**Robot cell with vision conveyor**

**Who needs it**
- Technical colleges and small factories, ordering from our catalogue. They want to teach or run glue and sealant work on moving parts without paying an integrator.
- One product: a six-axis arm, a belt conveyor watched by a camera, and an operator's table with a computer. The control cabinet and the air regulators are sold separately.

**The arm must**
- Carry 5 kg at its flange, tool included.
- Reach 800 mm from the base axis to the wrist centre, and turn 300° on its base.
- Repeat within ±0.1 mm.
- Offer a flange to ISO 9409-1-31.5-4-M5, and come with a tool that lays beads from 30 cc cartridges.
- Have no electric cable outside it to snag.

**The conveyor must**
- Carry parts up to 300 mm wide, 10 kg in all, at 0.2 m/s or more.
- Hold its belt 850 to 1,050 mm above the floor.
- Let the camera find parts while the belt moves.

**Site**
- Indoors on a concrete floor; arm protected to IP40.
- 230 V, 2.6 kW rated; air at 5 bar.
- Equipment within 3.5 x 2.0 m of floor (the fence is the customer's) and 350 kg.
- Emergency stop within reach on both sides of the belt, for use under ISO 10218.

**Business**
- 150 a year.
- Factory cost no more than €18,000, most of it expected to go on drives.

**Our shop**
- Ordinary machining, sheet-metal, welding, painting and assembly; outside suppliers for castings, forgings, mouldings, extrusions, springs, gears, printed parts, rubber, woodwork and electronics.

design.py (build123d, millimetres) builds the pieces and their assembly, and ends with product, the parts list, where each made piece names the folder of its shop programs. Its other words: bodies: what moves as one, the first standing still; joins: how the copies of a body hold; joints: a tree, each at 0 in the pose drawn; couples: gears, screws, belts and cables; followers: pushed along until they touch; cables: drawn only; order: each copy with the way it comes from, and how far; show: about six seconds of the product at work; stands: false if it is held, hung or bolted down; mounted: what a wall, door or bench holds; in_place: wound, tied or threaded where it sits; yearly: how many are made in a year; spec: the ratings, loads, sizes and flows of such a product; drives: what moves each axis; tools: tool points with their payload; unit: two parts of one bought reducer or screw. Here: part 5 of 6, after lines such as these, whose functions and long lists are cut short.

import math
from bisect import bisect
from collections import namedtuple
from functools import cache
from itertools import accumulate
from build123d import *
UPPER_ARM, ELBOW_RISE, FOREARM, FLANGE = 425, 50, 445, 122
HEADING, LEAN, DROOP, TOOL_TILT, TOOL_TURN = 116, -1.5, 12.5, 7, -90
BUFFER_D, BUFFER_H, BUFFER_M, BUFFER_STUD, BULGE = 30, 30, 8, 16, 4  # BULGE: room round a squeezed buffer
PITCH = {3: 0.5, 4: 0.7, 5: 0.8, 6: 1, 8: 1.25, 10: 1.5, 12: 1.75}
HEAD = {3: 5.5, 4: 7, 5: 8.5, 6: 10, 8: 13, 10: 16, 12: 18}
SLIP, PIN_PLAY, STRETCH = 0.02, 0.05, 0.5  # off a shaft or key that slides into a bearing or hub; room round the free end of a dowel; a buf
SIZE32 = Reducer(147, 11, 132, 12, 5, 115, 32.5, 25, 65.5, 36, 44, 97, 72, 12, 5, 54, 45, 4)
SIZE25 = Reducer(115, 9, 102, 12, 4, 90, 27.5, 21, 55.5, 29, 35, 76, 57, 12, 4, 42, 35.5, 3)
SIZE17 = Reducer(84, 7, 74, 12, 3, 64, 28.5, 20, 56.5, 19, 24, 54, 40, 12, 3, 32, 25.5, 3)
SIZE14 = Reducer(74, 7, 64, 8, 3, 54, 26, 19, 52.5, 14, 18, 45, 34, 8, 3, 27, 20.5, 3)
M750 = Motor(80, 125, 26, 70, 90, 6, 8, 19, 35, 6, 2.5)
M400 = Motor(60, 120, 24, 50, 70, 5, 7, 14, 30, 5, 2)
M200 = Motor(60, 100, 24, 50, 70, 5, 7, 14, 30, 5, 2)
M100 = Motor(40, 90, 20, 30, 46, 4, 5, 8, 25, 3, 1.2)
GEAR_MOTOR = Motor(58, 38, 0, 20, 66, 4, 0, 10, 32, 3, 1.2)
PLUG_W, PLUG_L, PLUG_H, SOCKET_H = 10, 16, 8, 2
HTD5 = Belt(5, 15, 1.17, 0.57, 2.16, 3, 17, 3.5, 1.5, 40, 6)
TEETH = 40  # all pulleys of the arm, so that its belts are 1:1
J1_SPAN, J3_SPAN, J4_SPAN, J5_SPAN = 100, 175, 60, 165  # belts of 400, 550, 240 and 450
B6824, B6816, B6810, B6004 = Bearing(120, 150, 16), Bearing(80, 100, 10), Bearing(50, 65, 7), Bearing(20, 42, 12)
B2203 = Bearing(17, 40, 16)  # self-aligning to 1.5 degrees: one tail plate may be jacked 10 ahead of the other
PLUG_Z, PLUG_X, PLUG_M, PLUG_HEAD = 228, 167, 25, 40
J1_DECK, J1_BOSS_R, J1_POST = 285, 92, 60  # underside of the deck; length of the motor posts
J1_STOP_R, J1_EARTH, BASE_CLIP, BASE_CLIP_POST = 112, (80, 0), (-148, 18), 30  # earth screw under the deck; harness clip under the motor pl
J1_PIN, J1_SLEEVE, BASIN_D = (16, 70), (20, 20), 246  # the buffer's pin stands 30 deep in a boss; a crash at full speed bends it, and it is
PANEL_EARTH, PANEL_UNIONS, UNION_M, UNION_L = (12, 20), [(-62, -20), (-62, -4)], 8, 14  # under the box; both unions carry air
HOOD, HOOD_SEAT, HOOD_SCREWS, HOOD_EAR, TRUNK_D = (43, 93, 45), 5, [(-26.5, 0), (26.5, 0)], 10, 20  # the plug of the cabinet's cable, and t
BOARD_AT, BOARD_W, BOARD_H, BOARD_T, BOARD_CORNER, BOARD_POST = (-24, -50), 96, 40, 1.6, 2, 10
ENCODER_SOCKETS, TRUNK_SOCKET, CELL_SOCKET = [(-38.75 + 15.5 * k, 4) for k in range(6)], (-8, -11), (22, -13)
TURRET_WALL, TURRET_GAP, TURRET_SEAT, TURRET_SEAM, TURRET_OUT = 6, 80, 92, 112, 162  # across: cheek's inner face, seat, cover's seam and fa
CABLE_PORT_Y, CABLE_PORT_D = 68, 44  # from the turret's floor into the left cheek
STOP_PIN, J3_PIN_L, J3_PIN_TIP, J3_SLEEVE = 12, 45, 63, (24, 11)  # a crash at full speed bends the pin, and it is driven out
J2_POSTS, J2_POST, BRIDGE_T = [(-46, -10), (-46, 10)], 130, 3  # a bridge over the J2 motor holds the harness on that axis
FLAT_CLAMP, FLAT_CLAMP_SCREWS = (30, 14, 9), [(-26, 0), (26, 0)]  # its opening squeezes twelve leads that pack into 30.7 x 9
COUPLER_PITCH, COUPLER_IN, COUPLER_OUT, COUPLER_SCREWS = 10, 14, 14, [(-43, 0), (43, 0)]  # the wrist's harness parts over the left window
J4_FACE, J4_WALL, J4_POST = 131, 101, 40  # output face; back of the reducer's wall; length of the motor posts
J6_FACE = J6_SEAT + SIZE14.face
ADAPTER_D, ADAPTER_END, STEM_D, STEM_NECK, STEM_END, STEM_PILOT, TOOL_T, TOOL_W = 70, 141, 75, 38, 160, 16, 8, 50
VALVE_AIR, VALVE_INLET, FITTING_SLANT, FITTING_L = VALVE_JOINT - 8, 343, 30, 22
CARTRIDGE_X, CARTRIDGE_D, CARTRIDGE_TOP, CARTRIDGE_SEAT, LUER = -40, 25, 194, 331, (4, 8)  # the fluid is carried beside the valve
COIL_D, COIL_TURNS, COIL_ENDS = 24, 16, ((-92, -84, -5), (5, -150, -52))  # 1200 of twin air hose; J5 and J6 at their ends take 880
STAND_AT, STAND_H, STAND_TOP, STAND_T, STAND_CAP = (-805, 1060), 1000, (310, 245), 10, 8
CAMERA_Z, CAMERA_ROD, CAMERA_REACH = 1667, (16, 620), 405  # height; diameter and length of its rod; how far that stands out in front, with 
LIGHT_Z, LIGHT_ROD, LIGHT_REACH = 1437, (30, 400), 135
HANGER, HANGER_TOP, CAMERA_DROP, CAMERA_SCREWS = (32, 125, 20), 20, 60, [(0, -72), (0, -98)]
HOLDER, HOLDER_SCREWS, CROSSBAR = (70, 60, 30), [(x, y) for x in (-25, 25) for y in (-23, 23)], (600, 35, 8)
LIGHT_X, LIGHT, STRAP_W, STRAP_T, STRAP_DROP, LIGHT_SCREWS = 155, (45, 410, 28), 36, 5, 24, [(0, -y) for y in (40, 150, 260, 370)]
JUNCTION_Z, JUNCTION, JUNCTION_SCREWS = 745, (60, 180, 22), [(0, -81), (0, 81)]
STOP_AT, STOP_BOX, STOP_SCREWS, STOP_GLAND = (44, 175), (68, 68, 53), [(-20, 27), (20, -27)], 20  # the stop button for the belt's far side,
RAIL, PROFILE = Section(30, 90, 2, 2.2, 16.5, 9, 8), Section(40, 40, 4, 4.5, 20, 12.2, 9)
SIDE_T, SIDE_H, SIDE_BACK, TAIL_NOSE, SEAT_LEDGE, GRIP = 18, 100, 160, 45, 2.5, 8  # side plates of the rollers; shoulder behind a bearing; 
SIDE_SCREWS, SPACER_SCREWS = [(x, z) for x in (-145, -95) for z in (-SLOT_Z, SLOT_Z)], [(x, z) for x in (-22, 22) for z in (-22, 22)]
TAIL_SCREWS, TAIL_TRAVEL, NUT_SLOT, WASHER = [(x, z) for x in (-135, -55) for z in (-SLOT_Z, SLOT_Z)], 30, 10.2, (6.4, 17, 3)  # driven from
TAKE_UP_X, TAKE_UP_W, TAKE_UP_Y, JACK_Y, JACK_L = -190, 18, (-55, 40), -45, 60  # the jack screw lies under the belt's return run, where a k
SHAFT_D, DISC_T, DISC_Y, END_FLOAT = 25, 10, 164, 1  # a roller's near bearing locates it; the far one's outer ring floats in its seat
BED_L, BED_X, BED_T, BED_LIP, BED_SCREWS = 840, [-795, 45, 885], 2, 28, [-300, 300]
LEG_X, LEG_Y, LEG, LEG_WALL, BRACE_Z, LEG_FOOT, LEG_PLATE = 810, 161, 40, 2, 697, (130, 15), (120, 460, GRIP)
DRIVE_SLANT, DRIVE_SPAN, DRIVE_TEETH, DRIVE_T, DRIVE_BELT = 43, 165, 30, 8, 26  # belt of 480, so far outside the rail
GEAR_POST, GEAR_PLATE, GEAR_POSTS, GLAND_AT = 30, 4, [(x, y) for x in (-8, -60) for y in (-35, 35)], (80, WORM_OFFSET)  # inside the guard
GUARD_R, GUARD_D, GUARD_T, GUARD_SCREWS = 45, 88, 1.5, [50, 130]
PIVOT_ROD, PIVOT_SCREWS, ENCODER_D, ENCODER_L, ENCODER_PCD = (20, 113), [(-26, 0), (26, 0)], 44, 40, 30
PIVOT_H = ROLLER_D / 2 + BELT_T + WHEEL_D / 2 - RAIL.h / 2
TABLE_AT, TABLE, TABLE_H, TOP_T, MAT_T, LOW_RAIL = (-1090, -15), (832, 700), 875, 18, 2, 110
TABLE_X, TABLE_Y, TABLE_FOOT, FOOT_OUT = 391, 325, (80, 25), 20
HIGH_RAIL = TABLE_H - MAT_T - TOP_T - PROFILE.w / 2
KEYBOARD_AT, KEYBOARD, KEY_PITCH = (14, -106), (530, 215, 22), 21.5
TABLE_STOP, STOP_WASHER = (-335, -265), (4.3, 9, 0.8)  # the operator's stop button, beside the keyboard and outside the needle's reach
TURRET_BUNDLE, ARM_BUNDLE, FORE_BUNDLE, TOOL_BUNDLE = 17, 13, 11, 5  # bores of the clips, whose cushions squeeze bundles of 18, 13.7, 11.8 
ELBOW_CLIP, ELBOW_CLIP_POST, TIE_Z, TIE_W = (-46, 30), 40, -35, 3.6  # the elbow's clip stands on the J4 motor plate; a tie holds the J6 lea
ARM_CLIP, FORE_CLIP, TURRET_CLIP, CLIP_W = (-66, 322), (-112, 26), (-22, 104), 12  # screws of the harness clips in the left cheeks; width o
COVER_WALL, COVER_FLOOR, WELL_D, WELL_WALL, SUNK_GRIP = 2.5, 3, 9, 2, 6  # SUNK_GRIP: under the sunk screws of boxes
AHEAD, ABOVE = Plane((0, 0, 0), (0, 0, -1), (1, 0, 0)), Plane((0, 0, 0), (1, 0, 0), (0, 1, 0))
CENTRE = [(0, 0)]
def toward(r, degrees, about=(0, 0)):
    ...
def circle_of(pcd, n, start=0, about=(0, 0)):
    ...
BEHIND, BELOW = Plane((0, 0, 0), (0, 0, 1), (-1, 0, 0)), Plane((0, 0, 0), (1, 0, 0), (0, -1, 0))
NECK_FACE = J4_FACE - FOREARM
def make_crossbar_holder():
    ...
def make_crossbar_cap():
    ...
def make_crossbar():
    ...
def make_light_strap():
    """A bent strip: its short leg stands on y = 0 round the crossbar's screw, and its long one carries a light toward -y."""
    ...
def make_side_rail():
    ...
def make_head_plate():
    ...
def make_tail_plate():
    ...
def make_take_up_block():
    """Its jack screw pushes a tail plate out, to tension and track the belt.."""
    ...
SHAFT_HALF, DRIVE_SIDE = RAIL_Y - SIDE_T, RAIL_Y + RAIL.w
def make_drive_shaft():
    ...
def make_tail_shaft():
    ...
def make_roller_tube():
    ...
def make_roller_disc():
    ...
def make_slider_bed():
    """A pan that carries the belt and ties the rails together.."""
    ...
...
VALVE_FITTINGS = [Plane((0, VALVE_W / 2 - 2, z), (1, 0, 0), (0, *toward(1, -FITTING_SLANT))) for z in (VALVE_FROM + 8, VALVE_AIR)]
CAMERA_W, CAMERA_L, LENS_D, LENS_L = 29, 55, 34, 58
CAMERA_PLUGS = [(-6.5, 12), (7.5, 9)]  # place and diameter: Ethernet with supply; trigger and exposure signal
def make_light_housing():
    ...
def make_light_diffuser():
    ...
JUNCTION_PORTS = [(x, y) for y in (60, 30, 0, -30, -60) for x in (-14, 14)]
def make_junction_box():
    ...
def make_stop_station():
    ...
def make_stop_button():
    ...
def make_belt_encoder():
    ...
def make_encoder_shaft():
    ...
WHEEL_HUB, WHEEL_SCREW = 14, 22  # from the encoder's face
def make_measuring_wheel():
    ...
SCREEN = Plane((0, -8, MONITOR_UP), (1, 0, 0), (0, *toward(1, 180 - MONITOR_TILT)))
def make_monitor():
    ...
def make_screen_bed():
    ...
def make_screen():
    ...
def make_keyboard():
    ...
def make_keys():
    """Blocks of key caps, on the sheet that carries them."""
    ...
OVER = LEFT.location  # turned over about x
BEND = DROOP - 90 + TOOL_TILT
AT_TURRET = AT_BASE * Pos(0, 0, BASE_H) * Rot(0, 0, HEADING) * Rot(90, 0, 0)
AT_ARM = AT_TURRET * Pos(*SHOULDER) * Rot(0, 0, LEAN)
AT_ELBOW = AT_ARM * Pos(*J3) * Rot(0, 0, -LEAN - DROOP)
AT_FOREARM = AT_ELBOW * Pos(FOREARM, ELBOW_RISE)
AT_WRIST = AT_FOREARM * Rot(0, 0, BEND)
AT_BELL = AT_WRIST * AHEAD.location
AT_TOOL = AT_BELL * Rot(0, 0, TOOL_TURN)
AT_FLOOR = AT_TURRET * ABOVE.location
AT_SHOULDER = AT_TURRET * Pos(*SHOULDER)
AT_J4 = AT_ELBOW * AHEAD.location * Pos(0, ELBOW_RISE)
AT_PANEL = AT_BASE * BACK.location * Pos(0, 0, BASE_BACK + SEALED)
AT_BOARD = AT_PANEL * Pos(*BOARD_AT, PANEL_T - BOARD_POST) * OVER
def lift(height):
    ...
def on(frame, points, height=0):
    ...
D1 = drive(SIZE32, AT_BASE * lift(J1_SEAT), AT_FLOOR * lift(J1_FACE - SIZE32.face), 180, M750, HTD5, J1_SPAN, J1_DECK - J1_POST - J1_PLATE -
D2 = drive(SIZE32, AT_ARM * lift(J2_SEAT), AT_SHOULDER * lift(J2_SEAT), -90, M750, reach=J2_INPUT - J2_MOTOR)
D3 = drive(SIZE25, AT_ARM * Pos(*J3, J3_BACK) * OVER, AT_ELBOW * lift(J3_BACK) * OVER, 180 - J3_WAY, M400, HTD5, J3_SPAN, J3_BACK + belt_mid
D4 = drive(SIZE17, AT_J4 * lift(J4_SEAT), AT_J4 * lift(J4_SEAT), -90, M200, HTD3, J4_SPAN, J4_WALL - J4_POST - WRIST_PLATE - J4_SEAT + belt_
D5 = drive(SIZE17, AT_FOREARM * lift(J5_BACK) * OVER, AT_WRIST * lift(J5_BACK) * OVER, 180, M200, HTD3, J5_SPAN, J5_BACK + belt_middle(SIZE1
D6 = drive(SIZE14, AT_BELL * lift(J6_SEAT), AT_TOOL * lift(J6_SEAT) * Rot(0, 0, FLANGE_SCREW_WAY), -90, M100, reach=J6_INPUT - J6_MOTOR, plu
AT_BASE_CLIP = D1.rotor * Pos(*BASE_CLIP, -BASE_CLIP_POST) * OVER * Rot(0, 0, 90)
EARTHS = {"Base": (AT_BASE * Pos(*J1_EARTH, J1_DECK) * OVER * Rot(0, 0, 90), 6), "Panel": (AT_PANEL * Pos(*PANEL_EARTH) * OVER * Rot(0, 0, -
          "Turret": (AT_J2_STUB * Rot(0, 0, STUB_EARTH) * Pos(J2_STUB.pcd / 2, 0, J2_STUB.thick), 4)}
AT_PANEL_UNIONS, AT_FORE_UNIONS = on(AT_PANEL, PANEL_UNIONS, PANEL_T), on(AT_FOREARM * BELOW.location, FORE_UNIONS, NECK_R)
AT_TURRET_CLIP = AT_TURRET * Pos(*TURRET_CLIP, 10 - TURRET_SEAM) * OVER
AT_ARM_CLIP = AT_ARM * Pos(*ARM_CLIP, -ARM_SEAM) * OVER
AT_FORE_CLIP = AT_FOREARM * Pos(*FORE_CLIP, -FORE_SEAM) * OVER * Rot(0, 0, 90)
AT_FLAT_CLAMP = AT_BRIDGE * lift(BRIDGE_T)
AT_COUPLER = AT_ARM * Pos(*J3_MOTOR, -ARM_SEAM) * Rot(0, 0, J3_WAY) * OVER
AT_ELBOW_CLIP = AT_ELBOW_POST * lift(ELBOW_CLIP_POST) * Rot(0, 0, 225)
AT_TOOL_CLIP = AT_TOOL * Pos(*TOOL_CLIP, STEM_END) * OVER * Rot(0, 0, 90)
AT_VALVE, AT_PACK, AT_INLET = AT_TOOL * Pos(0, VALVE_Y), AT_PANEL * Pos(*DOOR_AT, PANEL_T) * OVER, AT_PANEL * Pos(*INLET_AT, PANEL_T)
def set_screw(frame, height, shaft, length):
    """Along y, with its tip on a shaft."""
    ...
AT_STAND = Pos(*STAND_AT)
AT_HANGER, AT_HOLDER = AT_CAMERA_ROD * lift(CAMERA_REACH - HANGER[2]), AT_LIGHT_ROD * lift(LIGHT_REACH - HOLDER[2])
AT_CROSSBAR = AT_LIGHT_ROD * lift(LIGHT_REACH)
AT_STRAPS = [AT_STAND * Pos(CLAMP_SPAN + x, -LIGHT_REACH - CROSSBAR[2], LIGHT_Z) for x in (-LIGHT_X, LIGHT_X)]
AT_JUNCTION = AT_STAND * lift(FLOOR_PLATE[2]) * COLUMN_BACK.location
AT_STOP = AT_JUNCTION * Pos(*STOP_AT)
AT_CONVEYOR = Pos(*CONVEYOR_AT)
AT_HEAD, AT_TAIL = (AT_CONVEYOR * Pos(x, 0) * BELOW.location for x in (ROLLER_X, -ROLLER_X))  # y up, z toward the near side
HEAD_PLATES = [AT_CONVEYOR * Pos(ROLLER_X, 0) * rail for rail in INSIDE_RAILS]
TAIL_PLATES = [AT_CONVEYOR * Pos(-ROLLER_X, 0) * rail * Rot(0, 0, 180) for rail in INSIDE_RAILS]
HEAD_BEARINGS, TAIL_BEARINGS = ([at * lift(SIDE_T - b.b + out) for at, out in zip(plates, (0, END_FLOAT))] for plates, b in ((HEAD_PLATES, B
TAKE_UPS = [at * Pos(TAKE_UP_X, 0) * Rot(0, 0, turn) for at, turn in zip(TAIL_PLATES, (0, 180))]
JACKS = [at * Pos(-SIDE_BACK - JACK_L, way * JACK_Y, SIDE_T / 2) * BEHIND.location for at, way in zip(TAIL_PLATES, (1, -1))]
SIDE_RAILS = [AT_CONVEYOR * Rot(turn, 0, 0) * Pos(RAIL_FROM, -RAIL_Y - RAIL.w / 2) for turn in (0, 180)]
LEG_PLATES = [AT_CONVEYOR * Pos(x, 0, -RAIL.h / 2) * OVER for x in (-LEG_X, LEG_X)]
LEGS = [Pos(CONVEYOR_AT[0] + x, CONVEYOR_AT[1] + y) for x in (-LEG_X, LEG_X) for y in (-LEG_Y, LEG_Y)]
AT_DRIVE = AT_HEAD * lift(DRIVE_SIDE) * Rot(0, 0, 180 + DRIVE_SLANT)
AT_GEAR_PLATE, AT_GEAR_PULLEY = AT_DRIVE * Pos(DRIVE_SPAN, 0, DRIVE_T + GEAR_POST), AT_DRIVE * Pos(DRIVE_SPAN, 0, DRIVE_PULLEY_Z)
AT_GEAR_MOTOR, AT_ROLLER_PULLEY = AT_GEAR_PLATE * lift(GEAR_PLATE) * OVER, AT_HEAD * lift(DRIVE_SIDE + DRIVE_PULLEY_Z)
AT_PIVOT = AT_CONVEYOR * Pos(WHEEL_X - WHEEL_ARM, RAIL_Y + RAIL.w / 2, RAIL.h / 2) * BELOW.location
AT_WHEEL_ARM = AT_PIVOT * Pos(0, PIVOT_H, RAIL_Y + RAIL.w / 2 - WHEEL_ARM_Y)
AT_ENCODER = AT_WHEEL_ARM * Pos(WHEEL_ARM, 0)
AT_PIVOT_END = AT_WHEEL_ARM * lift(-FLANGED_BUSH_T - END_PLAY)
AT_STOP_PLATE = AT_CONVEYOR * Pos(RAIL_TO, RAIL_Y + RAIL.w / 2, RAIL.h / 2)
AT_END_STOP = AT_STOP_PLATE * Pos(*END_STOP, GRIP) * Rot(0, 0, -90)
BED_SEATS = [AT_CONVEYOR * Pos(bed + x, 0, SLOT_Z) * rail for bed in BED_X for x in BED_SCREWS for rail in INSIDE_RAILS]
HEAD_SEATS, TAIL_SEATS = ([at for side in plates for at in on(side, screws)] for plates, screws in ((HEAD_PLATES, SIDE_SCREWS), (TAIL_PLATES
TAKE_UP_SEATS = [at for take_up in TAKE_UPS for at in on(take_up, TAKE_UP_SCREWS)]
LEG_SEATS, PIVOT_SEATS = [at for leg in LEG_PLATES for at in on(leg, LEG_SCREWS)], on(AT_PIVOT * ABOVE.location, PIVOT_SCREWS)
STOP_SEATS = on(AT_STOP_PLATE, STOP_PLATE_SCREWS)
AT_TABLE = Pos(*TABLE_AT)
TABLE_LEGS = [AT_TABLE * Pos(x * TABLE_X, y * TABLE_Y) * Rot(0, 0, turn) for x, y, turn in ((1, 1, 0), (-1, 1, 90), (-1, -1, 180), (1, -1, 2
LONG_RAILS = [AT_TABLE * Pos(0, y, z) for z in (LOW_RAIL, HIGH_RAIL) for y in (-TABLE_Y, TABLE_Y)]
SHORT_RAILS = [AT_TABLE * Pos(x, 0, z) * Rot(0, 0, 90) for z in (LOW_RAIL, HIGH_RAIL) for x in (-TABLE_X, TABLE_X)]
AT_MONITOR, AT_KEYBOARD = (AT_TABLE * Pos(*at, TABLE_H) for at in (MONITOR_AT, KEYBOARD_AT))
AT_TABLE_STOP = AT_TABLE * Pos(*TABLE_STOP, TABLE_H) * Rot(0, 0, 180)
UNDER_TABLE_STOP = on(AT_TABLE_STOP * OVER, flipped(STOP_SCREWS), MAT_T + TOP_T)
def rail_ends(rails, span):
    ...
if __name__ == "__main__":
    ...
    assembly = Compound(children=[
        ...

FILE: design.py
        AT_HOLDER * make_crossbar_holder(),  # Crossbar holder-1
        set_screw(AT_HOLDER, HOLDER[2] / 2, LIGHT_ROD[0], 12) * make_set_screw(6, 12),  # Holder set screw-1
        AT_CROSSBAR * make_crossbar(),  # Crossbar-1
        AT_CROSSBAR * lift(CROSSBAR[2]) * make_crossbar_cap(),  # Crossbar cap-1
        *[at * make_cap_screw(5, 25) for at in on(AT_CROSSBAR, HOLDER_SCREWS, 2 * CROSSBAR[2])],  # Crossbar screw
        *[at * make_light_strap() for at in AT_STRAPS],  # Light strap
        *[at * make_cap_screw(6, 25) for at in [at * BELOW.location * lift(STRAP_T) for at in AT_STRAPS]],  # Strap screw
        *[at * make_washer(WASHER) for at in [at * ABOVE.location * lift(CROSSBAR[2]) for at in AT_STRAPS]],  # Strap washer
        *[at * make_nut(6) for at in [at * ABOVE.location * lift(CROSSBAR[2] + WASHER[2]) for at in AT_STRAPS]],  # Strap nut
        *[at * make_light_housing() for at in [at * lift(-STRAP_DROP) for at in AT_STRAPS]],  # Bar light
        *[at * make_light_diffuser() for at in [at * lift(-STRAP_DROP) for at in AT_STRAPS]],  # Light diffuser
        *[at * make_button_screw(5, 10) for at in [screw for at in AT_STRAPS for screw in on(at, LIGHT_SCREWS, STRAP_T - STRAP_DROP)]],  # Light screw
        AT_JUNCTION * make_junction_box(),  # Junction box-1
        *[at * make_cap_screw(4, 12) for at in on(AT_JUNCTION, JUNCTION_SCREWS, SUNK_GRIP)],  # Junction box screw
        AT_STOP * make_stop_station(),  # Stop station-1
        AT_STOP * make_stop_button(),  # Stop button-1
        *[at * make_cap_screw(4, 12) for at in on(AT_STOP, STOP_SCREWS, SUNK_GRIP) + on(AT_END_STOP, STOP_SCREWS, SUNK_GRIP)],  # Stop station screw
        *[at * make_leg_foot() for at in [at * Rot(0, 0, turn) for at, turn in zip(LEGS, (180, 0, 180, 0))]],  # Leg foot
        *[at * make_conveyor_leg() for at in [at * lift(LEG_FOOT[1]) for at in LEGS]],  # Conveyor leg
        *[at * make_leg_brace() for at in [at * Pos(0, LEG / 2, BRACE_Z) * ABOVE.location for at in LEGS[::2]]],  # Leg brace
        *[at * make_leg_plate() for at in LEG_PLATES],  # Leg plate
        *[at * make_return_tape() for at in [at * OVER for at in LEG_PLATES]],  # Return tape
        *[at * make_side_rail() for at in SIDE_RAILS],  # Side rail
        *[at * make_slot_nut() for at in BED_SEATS + HEAD_SEATS + TAKE_UP_SEATS + LEG_SEATS + PIVOT_SEATS + STOP_SEATS],  # Slot nut
        *[at * make_cap_screw(6, 16) for at in [at * lift(GRIP) for at in LEG_SEATS]],  # Leg screw
        AT_CONVEYOR * Pos(BED_X[0], 0) * make_tail_bed(),  # Tail bed-1
        *[at * make_slider_bed() for at in on(AT_CONVEYOR, [(x, 0) for x in BED_X[1:]])],  # Slider bed
        *[at * make_button_screw(6, 10) for at in [at * lift(BED_T) for at in BED_SEATS]],  # Bed screw
        *[at * make_head_plate() for at in HEAD_PLATES],  # Head plate
        *[at * make_tail_plate() for at in TAIL_PLATES],  # Tail plate
        *[at * make_cap_screw(6, 16) for at in [at * lift(GRIP) for at in HEAD_SEATS]],  # Head plate screw
        *[at * make_washer(WASHER) for at in [at * OVER * lift(RAIL.w) for at in TAIL_SEATS]],  # Tail plate washer
        *[at * make_button_screw(6, 50) for at in [at * OVER * lift(RAIL.w + WASHER[2]) for at in TAIL_SEATS]],  # Tail plate screw
        *[at * make_nut(6) for at in [at * lift(GRIP) for at in TAIL_SEATS]],  # Tail plate nut
        *[at * make_take_up_block() for at in TAKE_UPS],  # Take-up block
        *[at * make_cap_screw(6, 16) for at in [at * lift(GRIP) for at in TAKE_UP_SEATS]],  # Take-up block screw
        *[at * make_set_screw(8, JACK_L) for at in JACKS],  # Jack screw
        *[at * make_outer_ring(B6004) for at in HEAD_BEARINGS],  # Roller bearing outer ring
        *[at * make_inner_ring(B6004) for at in HEAD_BEARINGS],  # Roller bearing inner ring
        *[at * make_outer_ring(B2203) for at in TAIL_BEARINGS],  # Tail bearing outer ring
        *[at * make_inner_ring(B2203) for at in TAIL_BEARINGS],  # Tail bearing inner ring
        AT_HEAD * make_drive_shaft(),  # Drive shaft-1
        AT_HEAD * make_roller_tube(),  # Roller tube-1
        AT_HEAD * lift(DISC_Y) * make_roller_disc(),  # Roller disc-1
        AT_HEAD * OVER * lift(DISC_Y) * make_roller_disc(),  # Roller disc-2
        AT_TAIL * make_tail_shaft(),  # Tail shaft-1
        AT_TAIL * make_roller_tube(),  # Roller tube-2
        AT_TAIL * lift(DISC_Y) * make_roller_disc(),  # Roller disc-3
        AT_TAIL * OVER * lift(DISC_Y) * make_roller_disc(),  # Roller disc-4
        AT_TAIL * make_conveyor_belt(),  # Conveyor belt-1
        AT_DRIVE * lift(-RAIL.w) * make_drive_spacer(),  # Drive spacer-1
        AT_DRIVE * make_guard_plate(),  # Guard plate-1
        *[at * make_cap_screw(6, 50) for at in on(AT_HEAD, SPACER_SCREWS, DRIVE_SIDE + DRIVE_T)],  # Spacer screw
        AT_DRIVE * Pos(*GLAND_AT) * OVER * make_gland(),  # Cable gland-1
        *[at * make_standoff(4, GEAR_POST) for at in on(AT_DRIVE, GEAR_POST_HOLES, DRIVE_T)],  # Gear motor post
        AT_GEAR_PLATE * make_gear_motor_plate(),  # Gear motor plate-1
        *[at * make_cap_screw(4, 10) for at in on(AT_GEAR_PLATE, GEAR_POSTS, GEAR_PLATE)],  # Gear plate screw
        AT_GEAR_MOTOR * make_gear_motor(),  # Gear motor-1
        AT_GEAR_MOTOR * make_gear_motor_shaft(),  # Gear motor shaft-1
        *[at * make_button_screw(4, 10) for at in on(AT_GEAR_MOTOR, circle_of(GEAR_MOTOR.pcd, 4, 45), GEAR_PLATE)],  # Gear motor screw
        AT_GEAR_PULLEY * make_motor_pulley(HTD5, GEAR_MOTOR, DRIVE_TEETH),  # Gear motor pulley-1
        set_screw(AT_GEAR_PULLEY, HTD5.hub_l / 2, GEAR_MOTOR.shaft, 10) * make_set_screw(4, 10),  # Roller pulley set screw-1
        AT_ROLLER_PULLEY * make_flanged_pulley(HTD5, DRIVE_TEETH, B6004.d),  # Roller pulley-1
        set_screw(AT_ROLLER_PULLEY, HTD5.hub_l / 2, B6004.d - 2, 10) * make_set_screw(4, 10),  # Roller pulley set screw-2
        AT_DRIVE * lift(DRIVE_BELT) * make_toothed_belt(HTD5, DRIVE_SPAN, DRIVE_TEETH),  # Drive belt-1
        AT_DRIVE * make_guard_wall(),  # Guard wall-1
        AT_DRIVE * lift(GUARD_D - GUARD_T) * make_guard_lid(),  # Guard lid-1
        *[at * make_cap_screw(4, 10) for at in [AT_DRIVE * Pos(x, 0, DRIVE_T / 2) * side.location * lift(GUARD_R) for x in GUARD_SCREWS for side in (ABOVE, BELOW)]],  # Guard screw
        AT_PIVOT * make_pivot_block(),  # Pivot block-1
        *[at * make_cap_screw(6, 16) for at in [at * lift(GRIP) for at in PIVOT_SEATS]],  # Pivot block screw
        AT_PIVOT_END * OVER * make_pivot_rod(),  # Pivot rod-1
        set_screw(AT_PIVOT * Pos(0, PIVOT_H), 0, PIVOT_ROD[0], 8) * make_set_screw(6, 8),  # Pivot set screw-1
        AT_WHEEL_ARM * make_wheel_arm(),  # Wheel arm-1
        AT_WHEEL_ARM * OVER * make_flanged_bush_bush(),  # Pivot bush-1
        AT_PIVOT_END * make_shoulder_screw(),  # Pivot screw-1
        AT_ENCODER * make_belt_encoder(),  # Belt encoder-1
        *[at * make_cap_screw(3, 12) for at in on(AT_ENCODER, circle_of(ENCODER_PCD, 3), TOOL_T)],  # Belt encoder screw
        AT_ENCODER * make_encoder_shaft(),  # Belt encoder shaft-1
        AT_ENCODER * make_measuring_wheel(),  # Measuring wheel-1
        set_screw(AT_ENCODER, WHEEL_SCREW, 6, 6) * make_set_screw(4, 6),  # Wheel set screw-1
        AT_STOP_PLATE * make_stop_plate(),  # Stop plate-1
        *[at * make_cap_screw(6, 16) for at in [at * lift(GRIP) for at in STOP_SEATS]],  # Stop plate screw
        *[at * make_table_foot() for at in TABLE_LEGS],  # Table foot
        *[at * make_table_leg() for at in TABLE_LEGS],  # Table leg
        *[at * make_cap_screw(8, 30) for at in [at * lift(10) * OVER for at in TABLE_LEGS]],  # Table foot screw
        *[at * make_long_table_rail() for at in LONG_RAILS],  # Long table rail
        *[at * make_short_table_rail() for at in SHORT_RAILS],  # Short table rail
        *[at * make_button_screw(8, 20) for at in rail_ends(LONG_RAILS, TABLE_X) + rail_ends(SHORT_RAILS, TABLE_Y)],  # Rail end screw
        AT_TABLE * lift(TABLE_H - MAT_T - TOP_T) * make_table_top(),  # Table top-1
        *[at * make_wood_screw() for at in on(AT_TABLE * OVER, TOP_HOLES, -HIGH_RAIL - TOP_SCREW_Z)],  # Table top screw
        AT_TABLE * lift(TABLE_H - MAT_T) * make_table_mat(),  # Table mat-1
        AT_MONITOR * make_monitor(),  # Monitor-1
        AT_MONITOR * SCREEN.location * lift(-4) * make_screen_bed(),  # Screen bed-1
        AT_MONITOR * SCREEN.location * lift(-3) * make_screen(),  # Screen-1
        AT_KEYBOARD * make_keyboard(),  # Keyboard-1
        AT_KEYBOARD * lift(KEYBOARD[2] - 6) * make_keys(),  # Keys-1
        AT_TABLE_STOP * make_stop_station(),  # Stop station-2
        AT_TABLE_STOP * make_stop_button(),  # Stop button-2
        AT_END_STOP * make_stop_station(),  # Stop station-3
        AT_END_STOP * make_stop_button(),  # Stop button-3
        *[at * make_cap_screw(4, 35) for at in on(AT_TABLE_STOP, STOP_SCREWS, SUNK_GRIP)],  # Table stop screw
        *[at * make_washer(STOP_WASHER) for at in UNDER_TABLE_STOP],  # Table stop washer
        *[at * make_nut(4) for at in [at * lift(STOP_WASHER[2]) for at in UNDER_TABLE_STOP]],  # Table stop nut
    ])


# ================================================================ the product
CAST, ALU, SHEET_ALU, EXTRUDED, ABS = "aluminium A356", "aluminium 6061-T6", "aluminium 5052-H32", "aluminium 6063-T6", "ABS"
STEEL, SHEET, C45 = "mild steel S235", "steel DC01", "steel C45"
RED, BLUE_GREY, LIGHT_GREY, GREY, DARK, BLACK = "#a81414 paint", "#9298b0 paint", "#d4d4d4 paint", "#b8b8b8 paint", "#707070 paint", "#242424 plastic"
VALVE = "needle dispensing valve, opened by air at 5 bar, closed by its spring, with stroke adjuster and cartridge holder"
CAMERA, BAR_LIGHT = "industrial camera 29 x 29, 2/3 inch, 5 MP, global shutter, Ethernet, 24 V 3 W, with isolated trigger input and exposure output, and 8 mm C-mount lens", "LED bar light 410 x 45, 24 V 18 W"  # it sees 560 x 470 of the belt's plane
BELT_MOTOR = "brushless worm gear motor 82 x 58, 24 V 40 W, 50 to 1, 60 rpm, 3.5 N m, with Hall encoder and driver: current limit, run, direction and speed inputs, fault output, restart interlock"
BELT_ENCODER, COMPUTER = "incremental encoder 44, 2000 pulses, 24 V, shaft 6", "panel computer with 22 inch screen and stand, 24 V 60 W"
HEAD_BEARING, TAIL_BEARING = "sealed deep groove ball bearing 6004-2RS, 20 x 42 x 12", "sealed self-aligning ball bearing 2203-2RS, 17 x 40 x 16"
STOP_STATION = "emergency stop station 68 x 68, latching 40 mm head, 2 NC contacts, 24 V 3 A"
SERVOS = {M750: (750, 2.39, 3.2, 2700), M400: (400, 1.27, 1.5, 1550), M200: (200, 0.64, 1.5, 1100), M100: (100, 0.32, 0.35, 600)}  # W, N m, brake's N m, grams
REDUCERS = {SIZE32: (32, (3060, 900, 400)), SIZE25: (25, (1428, 420, 200)), SIZE17: (17, (680, 200, 120)), SIZE14: (14, (483, 142, 74))}  # size; grams of housing, output, input
Rating = namedtuple("Rating", "ratio unit rated peak speed low high")  # N m of the reducer, N m of the joint; degrees a second; range from straight
# J2 and J3 take the high-torque grade of their size, which bears 1.3 times their peak; its ratings are 1.3 times those of the standard grade
# Stretched level, J2 holds 169 N m with 5 kg on the flange, the tool counted in; 5 kg on top of the tool ask 184, which it bears only for a short time
# A sealed size 17 unit drags 0.27 N m at its input, so J4 and J5 at their rating take 0.48 and 0.49 of their motors' 0.64 N m
JOINTS = {1: Rating(100, 137, 137, 250, 237, -170, 170), 2: Rating(100, 178, 178, 320, 267, -130, 80), 3: Rating(80, 82, 73, 130, 370, -53, 122),
          4: Rating(80, 22, 17, 25, 337, -180, 180), 5: Rating(50, 16, 11, 22, 600, -120, 120), 6: Rating(50, 5.4, 5.4, 12, 588, -360, 360)}
LINKS = ["cell", "turret", "upper arm", "elbow", "forearm", "wrist", "tool"]
DRIVES = {1: D1, 2: D2, 3: D3, 4: D4, 5: D5, 6: D6}
AXES_AT = {1: (AT_FLOOR, HEADING - 180), 2: (AT_SHOULDER, LEAN), 3: (AT_ELBOW, -LEAN - DROOP), 4: (AT_J4 * lift(J4_FACE), 0), 5: (AT_FOREARM, BEND), 6: (AT_BELL * lift(J6_FACE), TOOL_TURN)}
CARRIER = {1: "cell", 2: "upper arm", 3: "upper arm", 4: "elbow", 5: "forearm", 6: "wrist"}  # the link that holds each drive


def every(name, count):
    return [f"{name}-{k + 1}" for k in range(count)]


def place(frame, x=0, y=0, z=0):
    return [round(v, 3) for v in (frame * Pos(x, y, z)).position]


def along(frame, x=0, y=0, z=1):
    return [round(v, 6) for v in ((frame * Pos(x, y, z)).position - frame.position).normalized()]


def shift(frame, x, y):
    return [b - a for a, b in zip(place(frame), place(frame, x, y))]


def made(folder, material, finish):
    return {"folder": folder, "material": material, "finish": finish}


def bought(standard):
    return {"bought": standard}


def unit(name, finish, grams, material, **more):
    return {"bought": name, "finish": finish, "material": material, "grams": grams, **more}


def threads(points, m, start, end, male=False, pitch=None):
    return [{"male": male, "d": m, "pitch": pitch or PITCH[m], "from": [x, y, start], "to": [x, y, end]} for x, y in points]


def radial(m, z, inside, outside):
    return {"male": False, "d": m, "pitch": PITCH[m], "from": [0, outside, z], "to": [0, inside, z]}


def reducer(d, j, part):
    u, (size, grams) = d.unit, REDUCERS[d.unit]
    holes = [], threads(circle_of(u.out_pcd, u.out_n), u.out_m, u.face, u.face - 2 * u.out_m), threads(circle_of(u.in_pcd, 6), u.in_m, input_end(u), input_end(u) + 5)
    return unit(f"strain wave reducer, {'high-torque ' * (j in (2, 3))}hollow unit {size}, {JOINTS[j].ratio} to 1, {JOINTS[j].unit} N m, bore {u.bore}, sealed, with crossed roller bearing", "steel", grams[part], "steel", threads=holes[part])


def servo(m, part):
    watts, torque, brake, grams = SERVOS[m]
    finish, share, material = (("#303030 paint", 0.55, "steel"), ("steel", 0.22, "steel"), ("aluminium", 0.18, "steel"), ("black plastic", 0.05, "PA6"))[part]
    return unit(f"AC servo motor {watts} W, {m.frame} frame, 230 V, {torque} N m, 3000 rpm (5000 for short moves), with 24 V brake {brake} N m and 17-bit absolute encoder", finish, round(grams * share), material)


def pulley(belt, teeth, hole):
    return unit(f"timing pulley HTD {belt.pitch}M, {teeth} teeth, {belt.width} wide, flanged, bore {hole}", "aluminium", round(teeth ** 2 * belt.pitch ** 2 * belt.face / 4400), ALU,
                threads=[radial(4, belt.hub_l / 2, hole / 2, belt.hub / 2)])


def toothed_belt(belt, span, teeth):
    length = 2 * span + teeth * belt.pitch
    return unit(f"timing belt HTD {length}-{belt.pitch}M-{belt.width}, {belt.pitch} mm pitch", "black rubber", round(length * belt.width * belt.pitch / 1300), "rubber", flexible=True)


def thin_bearing(b):
    return unit(f"sealed thin section ball bearing {b.d} x {b.od} x {b.b}", "steel", round((b.od ** 2 - b.d ** 2) * b.b / 460), "steel")


def standoff(m, length, metal="steel"):
    finish, density = ("zinc steel", 7.8) if metal == "steel" else (metal, 2.7)
    return unit(f"male-female hexagon standoff M{m} x {length} + {m + 4}, {metal}", finish, round(HEAD[m] ** 2 * length * density / 1170), ALU if metal == "aluminium" else metal,
                threads=threads(CENTRE, m, 0, -m - 4, True) + threads(CENTRE, m, length, length - m - 5))


def clip(d):
    return unit(f"cushioned harness clamp for a bundle of {d}, with M5 lug", "black rubber", d // 2, "steel")


def sleeve(inside, outside, width):
    return unit(f"polyurethane buffer sleeve {inside} x {outside} x {width}, 90 Shore A", "black rubber", round((outside ** 2 - inside ** 2) * width / 1060, 1), "rubber")


BUFFER = unit("polyurethane stop buffer 30 x 30, 95 Shore A, bonded to a steel disc with stud M8 x 16", "#a81414 rubber", 42, "rubber", threads=threads(CENTRE, BUFFER_M, 0, -BUFFER_STUD, True))
UNION = unit("screw-in bulkhead union for 3 mm tube, M8, 10 bar, push-in at both ends", "stainless steel", 4, "stainless steel 304", threads=threads(CENTRE, UNION_M, 0, -6, True))
ELBOW_UNION = unit("screw-in swivel elbow union for 3 mm tube, M8, 10 bar, push-in at both ends", "stainless steel", 6, "stainless steel 304", threads=threads(CENTRE, UNION_M, 0, -6, True))
PLUG = unit("keyed angled servo power plug with latch, rectangular, 6 poles, 250 V 15 A", "black plastic", 4, "PA6")
ENCODER_PLUG = unit("keyed angled encoder plug with latch, round, 7 poles and screen, 30 V 1 A", "black plastic", 3, "PA6")


def hinge(name, on, moves, frame, **more):
    return {"name": name, "type": "hinge", "on": on, "moves": moves, "at": place(frame), "axis": along(frame), **more}


# ---------------------------------------------------------------- harness: each motor has a power cable and an encoder cable, each in a lane of the bundle
# Across and up in the clips of base and turret, and in the flat clamp; across in the ribbon that passes the J2 motor; across and up in the clips of upper arm and elbow, and in that of the forearm.
Lane = namedtuple("Lane", "turret flat ribbon arm fore", defaults=(None, None))
LANES = {2: [Lane((-1.8, 0.7), (12, 6), 34), Lane((1.8, -6.2), (9, 2), 28)],
         3: [Lane((1.2, 5.4), (4.3, 3), 18), Lane((-5.1, 4), (-0.4, 7), 12.5)],
         4: [Lane((5.6, -2.1), (-1, 2.5), 7.5, (3.5, -1.9)), Lane((-6.5, 0.6), (-13, 7), -17, (-4.4, -1.1))],
         5: [Lane((-5, -3.3), (-9.8, 2.5), -12, (-2.9, 2.8), (-2.2, 1.9)), Lane((1.5, -2.5), (-9, 7), -7, (-0.5, -0.6), (3, -1.9))],
         6: [Lane((5.4, 2.6), (-4.8, 6.5), 2.5, (3, 2.7), (2.2, 2)), Lane((-1.9, -6.2), (-5.4, 2), -2, (-2, -4), (-2.9, -2))]}
HOSE_LANES = [Lane((-2.9, 6.3), (4.3, 7.5), 23, (0.1, 5), (0, -0.7)), Lane((2.3, 0.6), (-13.5, 1.5), -21.5, (1.1, -4.9), (0, -3.6))]
EARTH_LANE = (-1.5, -3.3)
COUPLER_ROW = sorted(lane.ribbon for lanes in (HOSE_LANES, LANES[4], LANES[5], LANES[6]) for lane in lanes)


def through(body, frame, at, way, lane=(0, 0), across=(1, 0, 0)):
    lanes = Plane(at, Vector(across) - Vector(way).normalized() * Vector(across).dot(Vector(way).normalized()), way)
    return [body, place(frame, *lanes.from_local_coords(lane[:2])), along(frame, *way)]


def from_inlet(x, y):
    return through("cell", AT_INLET, (x, y, -INLET_BACK), (0, 0, -1))


def in_clip(body, frame, d, lane, way=-1):
    """Straight through a clip, from one side to the other."""
    x, _, z = clip_centre(d)
    return [through(body, frame, (x, end * way * CLIP_W / 2, z), (0, way, 0), lane) for end in (-1, 1)]


def to_turret(lane):
    """From the clip in the base, through J1, to the clip in the left cheek."""
    to_port = ((0, 20, 0), (0, 1, 0)), ((0, 61, -38), (0, 0.2, -1)), ((0, CABLE_PORT_Y - 2, -TURRET_GAP), (0, 0.05, -1))
    return [*in_clip("cell", AT_BASE_CLIP, TURRET_BUNDLE, lane), through("cell", AT_TURRET, (0, -106, 0), (0, 1, 0), lane),
            *(through("turret", AT_TURRET, at, heading, lane) for at, heading in to_port), *in_clip("turret", AT_TURRET_CLIP, TURRET_BUNDLE, lane)]


def to_shoulder(lane):
    """On in a free loop to the clamp on the J2 axis. That turns but never moves away, so the loop only winds and unwinds."""
    u, z = lane.flat
    loop = ((-32, -78, -127), (1, -0.2, -0.5)), ((10, -89, -141), (1, 0.1, -0.25)), ((31, -56, -148), (-0.4, 1, -0.1)), ((14, -38, -150), (-1, 0.9, 0))
    return [*to_turret(lane.turret), *(through("turret", AT_SHOULDER, at, heading, (5 - z, u / 2), (0, 0, 1)) for at, heading in loop),
            *(through("upper arm", AT_FLAT_CLAMP, (u, end * FLAT_CLAMP[1] / 2, z), (0, -1, 0)) for end in (1, -1))]

def to_upper_arm(lane):
    w = lane.ribbon
    past_motor = ((0.8 * w, 44, -139), (0, 0.6, 0.8)), ((w, 46, -100), (0, 0, 1)), ((w, 46, -64), (0, 0, 1)), ((w - 2, 76, -36), (-0.15, 1, 0))
    return [*to_shoulder(lane), *(through("upper arm", AT_ARM, at, heading) for at, heading in past_motor), through("upper arm", AT_ARM, (-36, 170, -34), (-0.2, 1, 0), lane.turret)]


def coupler_port(lane):
    return COUPLER_PORTS[COUPLER_ROW.index(lane.ribbon)]


def to_coupler(lane):
    return [*to_upper_arm(lane), through("upper arm", AT_COUPLER, (0, coupler_port(lane), -COUPLER_IN), (0, 0, 1))]


def to_elbow(lane):
    """From the coupler, through J3, to the clip in the elbow."""
    return [through("upper arm", AT_COUPLER, (8, coupler_port(lane), COUPLER_OUT - 4), (1, 0, 0), across=(0, 1, 0)), *in_clip("upper arm", AT_ARM_CLIP, ARM_BUNDLE, lane.arm),
            through("upper arm", AT_ARM, (-20, 388, -128), (0.5, 0.85, 0), lane.arm), through("elbow", AT_ELBOW, (0, 0, -92), (0, 0, 1), lane.arm), *in_clip("elbow", AT_ELBOW_CLIP, ARM_BUNDLE, lane.arm)]


def to_forearm(lane):
    """On through J4, and out of the left window to the clip there."""
    across = (0, -1, -0.3)
    cheek = ((NECK_FACE + 16, 0, 0), (1, 0, 0)), ((-214, 8, -28), (0.75, 0.05, -0.65)), ((-168, 14, -63), (0.75, 0.05, -0.65))
    return [*to_elbow(lane), through("elbow", AT_ELBOW, (52, ELBOW_RISE, 0), (1, 0, 0), lane.fore, across), *(through("forearm", AT_FOREARM, at, heading, lane.fore, across) for at, heading in cheek),
            *in_clip("forearm", AT_FORE_CLIP, FORE_BUNDLE, lane.fore)]


def back_in(lane):
    """Round under the left forearm cover, and back in through the window."""
    return [through("forearm", AT_FOREARM, at, heading, lane.fore, (0, 0, 1)) for at, heading in (((-85, -6, -82), (0, -1, -0.2)), ((-120, -27, -86), (-1, 0, 0)))]


def harness(j, k):
    """The leads from the base's panel to motor j, for power, earth and brake (k = 0) or for the encoder (1). Those of the wrist part at the coupler."""
    d, body = DRIVES[j], CARRIER[j]
    plug = d.stator * sockets(d.motor)[k] * Pos(0, PLUG_H / 2)
    end = lambda side: through(body, plug, (0, 0, -side * PLUG_L / 2), (0, 0, side))
    start = through("cell", AT_BOARD, (*ENCODER_SOCKETS[j - 1], BOARD_T), (0, 0, 1)) if k else from_inlet(10 - 20 * (j % 2), 8 * (j // 2) - 34)
    if j == 1:
        return [[start, through("cell", plug, (0, 40, -52), (0, -1, 0)), end(1)]]
    lane = LANES[j][k]
    if j == 2:
        return [[start, *to_shoulder(lane), through(body, AT_ARM, (38, 46 - 6 * k, -151), (1, 0, 0), across=(0, 1, 0)), through(body, AT_ARM, (58 - 4 * k, 24 - 14 * k, -150), (-0.2, -1, 0.25)), end(1)]]
    if j == 3:
        return [[start, *to_upper_arm(lane), through(body, plug, (30, 0, -146 - plug_z(d, k)), (-1, 0, 0), across=(0, 1, 0)), end(1)]]
    if j == 4:
        wrist = [*to_elbow(lane), through(body, plug, (0, 38, -18), (0, 0, -1)), through(body, plug, (0, 19, -38), (0, -1, 0)), end(1)]
    elif j == 5:
        wrist = [*to_forearm(lane), *back_in(lane), through(body, plug, (0, 0, -135 - plug_z(d, k)), (0, 0, 1)), end(1)]
    else:
        side, x = (2.6 * (-1) ** k, 0), sockets(d.motor)[k].position.X
        wrist = [*to_forearm(lane), through("forearm", AT_FOREARM, (-40, 4, -88), (1, 0, 0), side, (0, -1, 0)), through(body, AT_WRIST, (2, 4, -50), (0.3, 0.3, 1), side, (0, -1, 0)),
                 through(body, AT_WRIST, (30, 25, -20), (0.1, 0.4, 1)), through(body, d.stator, (x, M100.frame / 2 + 2.5, TIE_Z), (0, 0, -1)), end(-1)]
    return [[start, *to_coupler(lane)], wrist]


def coil(k):
    """One tube of the twin coiled hose, which stretches and winds as the wrist turns.."""
    start, end = (Vector(at) for at in COIL_ENDS)
    axis, pitch = AT_FOREARM * Plane(start, (end - start).cross(Vector(0, 1, 0)), end - start).location, (end - start).length / COIL_TURNS
    return [through("forearm", axis, (*toward(COIL_D / 2, 90 * n), pitch * n / 4 + HOSE_D * k), (*toward(math.pi * COIL_D, 90 * n + 90), pitch), across=(0, 0, 1)) for n in range(4 * COIL_TURNS)]


def air_hoses(k):
    """The air for the valve (k = 0) or the cartridge (1): from the panel to the coupler, on to the forearm's union, and through the coil and the tool's clip."""
    lane, side = HOSE_LANES[k], (0, (TOOL_BUNDLE - HOSE_D) * (k - 0.5))
    valve = [through("tool", AT_TOOL, (-46, 50, 178), (0, 0.2, 1)), through("tool", AT_TOOL, (-16, 78, 256), (0.3, 0.1, 1)), through("tool", AT_VALVE * VALVE_FITTINGS[1].location, (0, 0, FITTING_L), (0, 0, -1))]
    cartridge = [through("tool", AT_VALVE, (CARTRIDGE_X, 0, CARTRIDGE_TOP), (0, 0, 1))]
    return [[through("cell", AT_PANEL_UNIONS[k], (0, 0, -UNION_L), (0, 0, -1)), *to_coupler(lane)],
            [*to_forearm(lane), *back_in(lane), through("forearm", AT_FOREARM, (-143, -16 + 4 * k, -58), (0.2, 0.1, 1)),
             through("forearm", AT_FOREARM, (-126, -22 + 6 * k, -26), (0.1, -0.5, 1)), through("forearm", AT_FORE_UNIONS[k], (0, 0, -UNION_L), (0, 0, 1))],
            [through("forearm", AT_FORE_UNIONS[k], (ELBOW_L, 0, ELBOW_H), (1, 0, 0), across=(0, 1, 0)), *coil(k), *in_clip("tool", AT_TOOL_CLIP, TOOL_BUNDLE, side, 1),
             through("tool", AT_TOOL, (-24, 41, 153 + HOSE_D * k), (-1, 0, 0.1), across=(0, 1, 0)), *(valve, cartridge)[k]]]


def battery_lead(pole):
    """With a loop of 100 to spare, so that the door comes out with the pack still plugged in."""
    loop = ((56, 4, -48), (0, 1, 0)), ((42, 24, -48), (-1, 0, 0)), ((26, -4, -44), (-0.3, -1, 0.1))
    return [through("cell", AT_PACK, (1.5 * pole, PACK_END + 6, 9), (0, 0, 1)), *(through("cell", AT_PANEL, at, heading, (pole, 0), (0, 0, 1)) for at, heading in loop),
            through("cell", AT_BOARD, (*CELL_SOCKET, BOARD_T), (0, 0, -1), (-pole, 0))]


def earth(name, body, y, *way):
    """From the connector's earth terminal to a lug."""
    return {"d": 2.5, "finish": "#9cc424 rubber", "through": [from_inlet(0, y), *way, through(body, EARTHS[name][0], (LUG_L, 0, 2.2), (-1, 0, 0), across=(0, 1, 0))]}


def plug_z(d, k):
    return sockets(d.motor)[k].position.Z


def to_junction(port, d, *way):
    """A cable of the cell, through points (place, heading) round the camera stand, to its socket. The ties that hold it every 200 are left out."""
    x, y = JUNCTION_PORTS[port]
    run = [through("cell", AT_STAND, at, heading, across=(0.6, 0.5, 0.3)) for at, heading in way[1:]]
    return {"d": d, "finish": "#b4b4b4 rubber", "through": [way[0], *run, through("cell", AT_JUNCTION, (x, y, JUNCTION[2] + 10), (0, 0, -1))]}


def down_the_post(x, z):
    return [((x, 28, z), (0, 0, -1)), ((x, 26, STAND_H + 45), (0, 0, -1)), ((x, 70, STAND_H + 6), (0, 1, 0)), ((x, 118, STAND_H + 6), (0, 1, 0)),
            ((x + 22, 165, STAND_H - 60), (0, 0, -1)), ((x + 22, 170, JUNCTION_Z + 100), (0, 0, -1))]


def from_camera(k, port):
    """The camera's cable for Ethernet and supply (k = 0), or for its trigger and exposure signal (1), along its rod."""
    z = CAMERA_Z - 30 + 5 * k
    return to_junction(port, 4, through("cell", AT_HANGER, (CAMERA_PLUGS[k][0], 8 - CAMERA_DROP, HANGER[2] + CAMERA_W / 2), (0, 1, 0)),
                       ((30, -CAMERA_REACH - 13, z), (-1, 0.3, 0.2)), ((18, 14 - CAMERA_REACH, z + 1), (0, 1, 0)), ((22, -8, z - 4), (0, 1, 0)), *down_the_post(7 + 10 * k, 1595))


# ---------------------------------------------------------------- order of assembly
def put(copies, frame=None, travel=400):
    """The copies come in against the frame's z axis."""
    return {"put": copies, "from": along(frame), "travel": travel} if frame else {"put": copies}


def group(name, *steps):
    return {"group": name, "steps": list(steps)}


def wind(belt):
    """A toothed belt is slipped over its pulleys, and the conveyor's is spliced in place."""
    return {"put": [belt], "in_place": "wound"}


def reducer_parts(j):
    return [f"J{j} reducer housing-1", f"J{j} reducer output-1", f"J{j} wave generator-1"]


def plugs(j):
    return [f"J{j} motor plug-1", f"J{j} encoder plug-1"]


def fit_motor(j):
    d = DRIVES[j]
    return [put([f"J{j} motor {part}-1" for part in ("stator", "rotor", "brake", "encoder")], d.rotor * OVER), put(every(f"J{j} motor screw", 4), d.rotor * OVER)]


def motor_group(j):
    """A motor on its plate, with pulley and plugs."""
    d = DRIVES[j]
    return group(f"J{j} motor", put([f"J{j} motor plate-1"]), *fit_motor(j), put([f"J{j} motor pulley-1"], d.rotor), put([f"J{j} pulley set screw-1"], d.rotor * ABOVE.location),
                 put(plugs(j), d.stator * ABOVE.location))


def reducer_group(j):
    """A reducer with the pulley or the coupling on its input. A coupling's set screw is started here, and tightened once the motor is in."""
    d, name = DRIVES[j], "pulley" if DRIVES[j].belt else "coupling"
    return group(f"J{j} reducer", put(reducer_parts(j)), put([f"J{j} reducer pulley-1" if d.belt else f"J{j} coupling-1"], d.end * OVER), put(every(f"J{j} {name} screw", 6), d.end * OVER),
                 *([] if d.belt else [put([f"J{j} coupling set screw-1"], d.end * ABOVE.location)]))


def earthed(name):
    return [put([f"{name} earth {part}-1"], EARTHS[name][0]) for part in ("lug", "screw")]


def rings(j):
    return [f"J{j} bearing outer ring-1", f"J{j} bearing inner ring-1"]


def covers(gasket, right, left, screws, frame):
    half = len(screws) // 2
    return [put([f"{gasket}-1"], frame), put([right], frame), put(screws[:half], frame), put([f"{gasket}-2"], frame * OVER), put([left], frame * OVER), put(screws[half:], frame * OVER)]


def roller_group(name, k, shaft, bearing, plates):
    ends = [(2 * k + 1, FROM_FRONT), (2 * k + 2, FROM_BACK)]
    return group(name, put([shaft]), *(put([f"Roller disc-{n}"], side) for n, side in ends), put([f"Roller tube-{k + 1}"], FROM_BACK, 500),
                 *(step for n, side in ((1, FROM_FRONT), (2, FROM_BACK)) for step in (put([f"{bearing} outer ring-{n}", f"{bearing} inner ring-{n}"], side), put([f"{plates}-{n}"], side))))


def rail_group(name, k, screw, rail):
    return group(f"{name}-{k + 1}", put([f"{name}-{k + 1}"]), put([f"Rail end screw-{screw + 1}"], rail * AHEAD.location), put([f"Rail end screw-{screw + 2}"], rail * BEHIND.location))


FROM_ABOVE, FROM_BELOW, FROM_FRONT, FROM_BACK, FROM_RIGHT, FROM_LEFT = Pos(), OVER, BELOW.location, ABOVE.location, AHEAD.location, BEHIND.location
BED_SCREW_COPIES = every("Bed screw", 12)


product = {
    "name": "Six-axis robot arm with vision conveyor",
    "yearly": 150,
    # Screws in metal go in with medium thread lock; those that clamp a plastic cover have a nylon patch instead.
    "pieces": {
        "Floor plate": made("floor_plate", STEEL, LIGHT_GREY),
        "Pedestal column": made("pedestal_column", STEEL, GREY),
        "Pedestal top": made("pedestal_top", STEEL, GREY),
        "Foot dowel": bought("ISO2338 8x30"),
        "Base": made("base", CAST, BLUE_GREY),
        "Foot bolt": bought("ISO4762 M12x40"),
        "J1 reducer housing": reducer(D1, 1, 0),
        "J1 reducer output": reducer(D1, 1, 1),
        "J1 wave generator": reducer(D1, 1, 2),
        "J1 reducer screw": bought("ISO4762 M5x20"),
        "J1 motor post": standoff(6, J1_POST),
        "J1 motor plate": made("j1_motor_plate", ALU, "aluminium"),
        "J1 plate screw": bought("ISO4762 M6x16"),
        "J1 motor stator": servo(M750, 0),
        "J1 motor rotor": servo(M750, 1),
        "J1 motor brake": servo(M750, 2),
        "J1 motor encoder": servo(M750, 3),
        "J1 motor plug": PLUG,
        "J1 encoder plug": ENCODER_PLUG,
        "J1 motor screw": bought("ISO4762 M6x16"),
        "J1 reducer pulley": made("j1_pulley", ALU, "aluminium"),
        "J1 pulley screw": bought("ISO4762 M4x8"),
        "J1 motor pulley": pulley(HTD5, TEETH, M750.shaft),
        "J1 pulley set screw": bought("ISO4026 M4x10"),
        "J1 belt": toothed_belt(HTD5, J1_SPAN, TEETH),
        "J1 stop pin": bought("ISO2338 16x70"),
        "J1 stop buffer": sleeve(J1_PIN[0] - STRETCH, *J1_SLEEVE),
        "Base clip post": standoff(5, BASE_CLIP_POST),
        "Base harness clip": clip(TURRET_BUNDLE),
        "Base clip screw": bought("ISO4762 M5x10"),
        "Base earth lug": unit("ring terminal 1.5 mm2, M6, tinned copper, with toothed face", "zinc steel", 1, "copper"),
        "Base earth screw": bought("ISO4762 M6x10"),
        "Blanking plug": unit("blanking plug M25 x 1.5, nylon", "black plastic", 12, "PA6", threads=threads(CENTRE, PLUG_M, 0, -12, True, 1.5)),
        "Name plate": made("name_plate", SHEET_ALU, "#26262e paint"),
        "Name plate screw": bought("ISO7380 M3x6"),
        "Panel gasket": made("panel_gasket", "rubber", "black rubber"),
        "Base panel": made("base_panel", STEEL, BLUE_GREY),
        "Panel screw": bought("ISO4762 M4x10"),
        "Panel earth lug": unit("ring terminal 1.5 mm2, M4, tinned copper, with toothed face", "zinc steel", 1, "copper"),
        "Panel earth screw": bought("ISO4762 M4x6"),
        "Panel union": UNION,
        "Robot connector": unit("heavy-duty modular connector insert 16 B in a panel frame, keyed: 24 power contacts 400 V 16 A, 28 signal contacts, earth", "grey paint", 190, "zinc",
                                threads=threads(HOOD_SCREWS, 4, HOOD_EAR, 0)),
        "Connector screw": bought("ISO4762 M4x10"),
        "Robot plug": unit("heavy-duty modular plug 16 B in a low screw-locked metal hood, IP65, with side gland M32, on the cabinet's cable", "grey paint", 290, "aluminium 6061-T6"),
        "Plug screw": bought("ISO4762 M4x12"),
        "Board standoff": bought("STANDOFF M3x10"),
        "Encoder board": made("encoder_board", "FR4", "#1c6c3c plastic"),
        "Board screw": bought("ISO7380 M3x6"),
        "Connector box": made("connector_box", ABS, "#9298b0 plastic"),
        "Box screw": bought("ISO4762 M4x8"),
        "Battery door": made("battery_door", SHEET, BLUE_GREY),
        "Door screw": bought("ISO7380 M3x6"),
        "Backup battery": unit("encoder backup battery pack 3.6 V 5.2 Ah, two ER14505 in a self-adhesive holder, with keyed socket", "black plastic", 48, "ABS"),
        "Battery plug": unit("keyed angled battery plug with latch, 2 poles, 2 A", "white plastic", 1, "PA6"),
        "Turret": made("turret", CAST, RED),
        "J1 stop dog": bought("ISO4762 M10x12"),
        "J2 stop buffer": BUFFER,
        "J1 cable tube": made("j1_cable_tube", ALU, "aluminium"),
        "J1 output screw": bought("ISO4762 M5x25"),
        "Port seal": made("port_seal", "foam", "black rubber"),
        "Fixture hole plug": unit("push-in plug for a hole of 5, EPDM", "#a81414 rubber", 0.3, "rubber"),
        "Zero hole plug": unit("push-in plug for a hole of 5, EPDM", "#a81414 rubber", 0.3, "rubber"),
        "Cable cap": made("cable_cap", ABS, "#c4c6cc plastic"),
        "Cable cap screw": bought("ISO4762 M4x10"),
        "J2 drive plate": made("j2_drive_plate", ALU, "aluminium"),
        "J2 drive plate dowel": bought("ISO2338 6x16"),
        "J2 drive plate screw": bought("ISO4762 M6x20"),
        "J2 output screw": bought("ISO4762 M5x16"),
        "J2 stub axle": made("j2_stub_axle", ALU, "aluminium"),
        "J2 stub screw": bought("ISO4762 M6x20"),
        "Turret earth lug": unit("ring terminal 1.5 mm2, M4, tinned copper, with toothed face", "zinc steel", 1, "copper"),
        "Turret earth screw": bought("ISO4762 M4x8"),
        "Turret harness clip": clip(TURRET_BUNDLE),
        "Turret clip screw": bought("ISO4762 M5x10"),
        "Shoulder gasket": made("shoulder_gasket", "rubber", "black rubber"),
        "Right shoulder cover": made("right_shoulder_cover", ABS, BLACK),
        "Left shoulder cover": made("left_shoulder_cover", ABS, BLACK),
        "Shoulder cover screw": bought("ISO4762 M4x10"),
        "Upper arm": made("upper_arm", CAST, RED),
        "J2 reducer housing": reducer(D2, 2, 0),
        "J2 reducer output": reducer(D2, 2, 1),
        "J2 wave generator": reducer(D2, 2, 2),
        "J2 reducer screw": bought("ISO4762 M5x20"),
        "J2 coupling": made("j2_coupling", C45, "blackened steel"),
        "J2 coupling screw": bought("ISO4762 M4x12"),
        "J2 coupling set screw": bought("ISO4026 M4x10"),
        "J2 motor stator": servo(M750, 0),
        "J2 motor rotor": servo(M750, 1),
        "J2 motor brake": servo(M750, 2),
        "J2 motor encoder": servo(M750, 3),
        "J2 motor plug": PLUG,
        "J2 encoder plug": ENCODER_PLUG,
        "J2 motor screw": bought("ISO4762 M6x16"),
        "Bridge post": standoff(5, J2_POST),
        "Harness bridge": made("harness_bridge", STEEL, "zinc steel"),
        "Bridge screw": bought("ISO7380 M5x10"),
        "Shoulder harness clamp": unit("cushioned flat cable clamp, opening 30 x 9, for two M4 screws", "black plastic", 4, "PA6"),
        "Shoulder clamp screw": bought("ISO4762 M4x6"),
        "Hub plug": unit("push-in plug for a hole of 8, EPDM", "#a81414 rubber", 1, "rubber"),
        "J2 bearing outer ring": thin_bearing(B6824),
        "J2 bearing inner ring": thin_bearing(B6824),
        "Stop pad": made("stop_pad", "TPU", "#c8c8d4 plastic"),
        "Stop pad screw": bought("ISO4762 M4x12"),
        "J3 stop pin": bought("ISO2338 12x45"),
        "J3 stop buffer": sleeve(STOP_PIN - STRETCH, *J3_SLEEVE),
        "J3 lower buffer": BUFFER,
        "J3 reducer housing": reducer(D3, 3, 0),
        "J3 reducer output": reducer(D3, 3, 1),
        "J3 wave generator": reducer(D3, 3, 2),
        "J3 reducer screw": bought("ISO4762 M4x16"),
        "J3 motor plate": made("j3_motor_plate", STEEL, "zinc steel"),
        "J3 plate screw": bought("ISO4762 M4x12"),
        "J3 motor stator": servo(M400, 0),
        "J3 motor rotor": servo(M400, 1),
        "J3 motor brake": servo(M400, 2),
        "J3 motor encoder": servo(M400, 3),
        "J3 motor plug": PLUG,
        "J3 encoder plug": ENCODER_PLUG,
        "J3 motor screw": bought("ISO4762 M5x12"),
        "J3 reducer pulley": made("j3_pulley", ALU, "aluminium"),
        "J3 pulley screw": bought("ISO4762 M3x8"),
        "J3 motor pulley": pulley(HTD5, TEETH, M400.shaft),
        "J3 pulley set screw": bought("ISO4026 M4x10"),
        "J3 belt": toothed_belt(HTD5, J3_SPAN, TEETH),
        "J3 stub axle": made("j3_stub_axle", ALU, "aluminium"),
        "J3 stub screw": bought("ISO4762 M4x12"),
        "Arm coupler": unit("modular feed-through connector with latching plugs, each keyed differently: 3 power modules 250 V 6 A, 3 signal modules, 2 air modules 10 bar", "black plastic", 32, "PA6"),
        "Coupler screw": bought("ISO4762 M4x8"),
        "Arm harness clip": clip(ARM_BUNDLE),
        "Arm clip screw": bought("ISO4762 M5x10"),
        "Elbow gasket": made("elbow_gasket", "rubber", "black rubber"),
        "Right elbow cover": made("right_elbow_cover", ABS, BLACK),
        "Left elbow cover": made("left_elbow_cover", ABS, BLACK),
        "Elbow cover screw": bought("ISO4762 M4x10"),
        "Elbow housing": made("elbow_housing", CAST, RED),
        "J3 output screw": bought("ISO4762 M4x16"),
        "J3 bearing outer ring": thin_bearing(B6816),
        "J3 bearing inner ring": thin_bearing(B6816),
        "Elbow pad": made("elbow_pad", "TPU", "#c8c8d4 plastic"),
        "Elbow pad screw": bought("ISO4762 M4x12"),
        "J4 reducer housing": reducer(D4, 4, 0),
        "J4 reducer output": reducer(D4, 4, 1),
        "J4 wave generator": reducer(D4, 4, 2),
        "J4 reducer screw": bought("ISO4762 M3x16"),
        "J4 motor post": standoff(6, J4_POST, "aluminium"),
        "J4 motor plate": made("j4_motor_plate", ALU, "aluminium"),
        "J4 plate screw": bought("ISO4762 M6x16"),
        "Elbow clip post": standoff(5, ELBOW_CLIP_POST),
        "Elbow harness clip": clip(ARM_BUNDLE),
        "Elbow clip screw": bought("ISO4762 M5x10"),
        "J4 motor stator": servo(M200, 0),
        "J4 motor rotor": servo(M200, 1),
        "J4 motor brake": servo(M200, 2),
        "J4 motor encoder": servo(M200, 3),
        "J4 motor plug": PLUG,
        "J4 encoder plug": ENCODER_PLUG,
        "J4 motor screw": bought("ISO4762 M5x16"),
        "J4 reducer pulley": made("wrist_pulley", ALU, "aluminium"),
        "J4 pulley screw": bought("ISO4762 M3x8"),
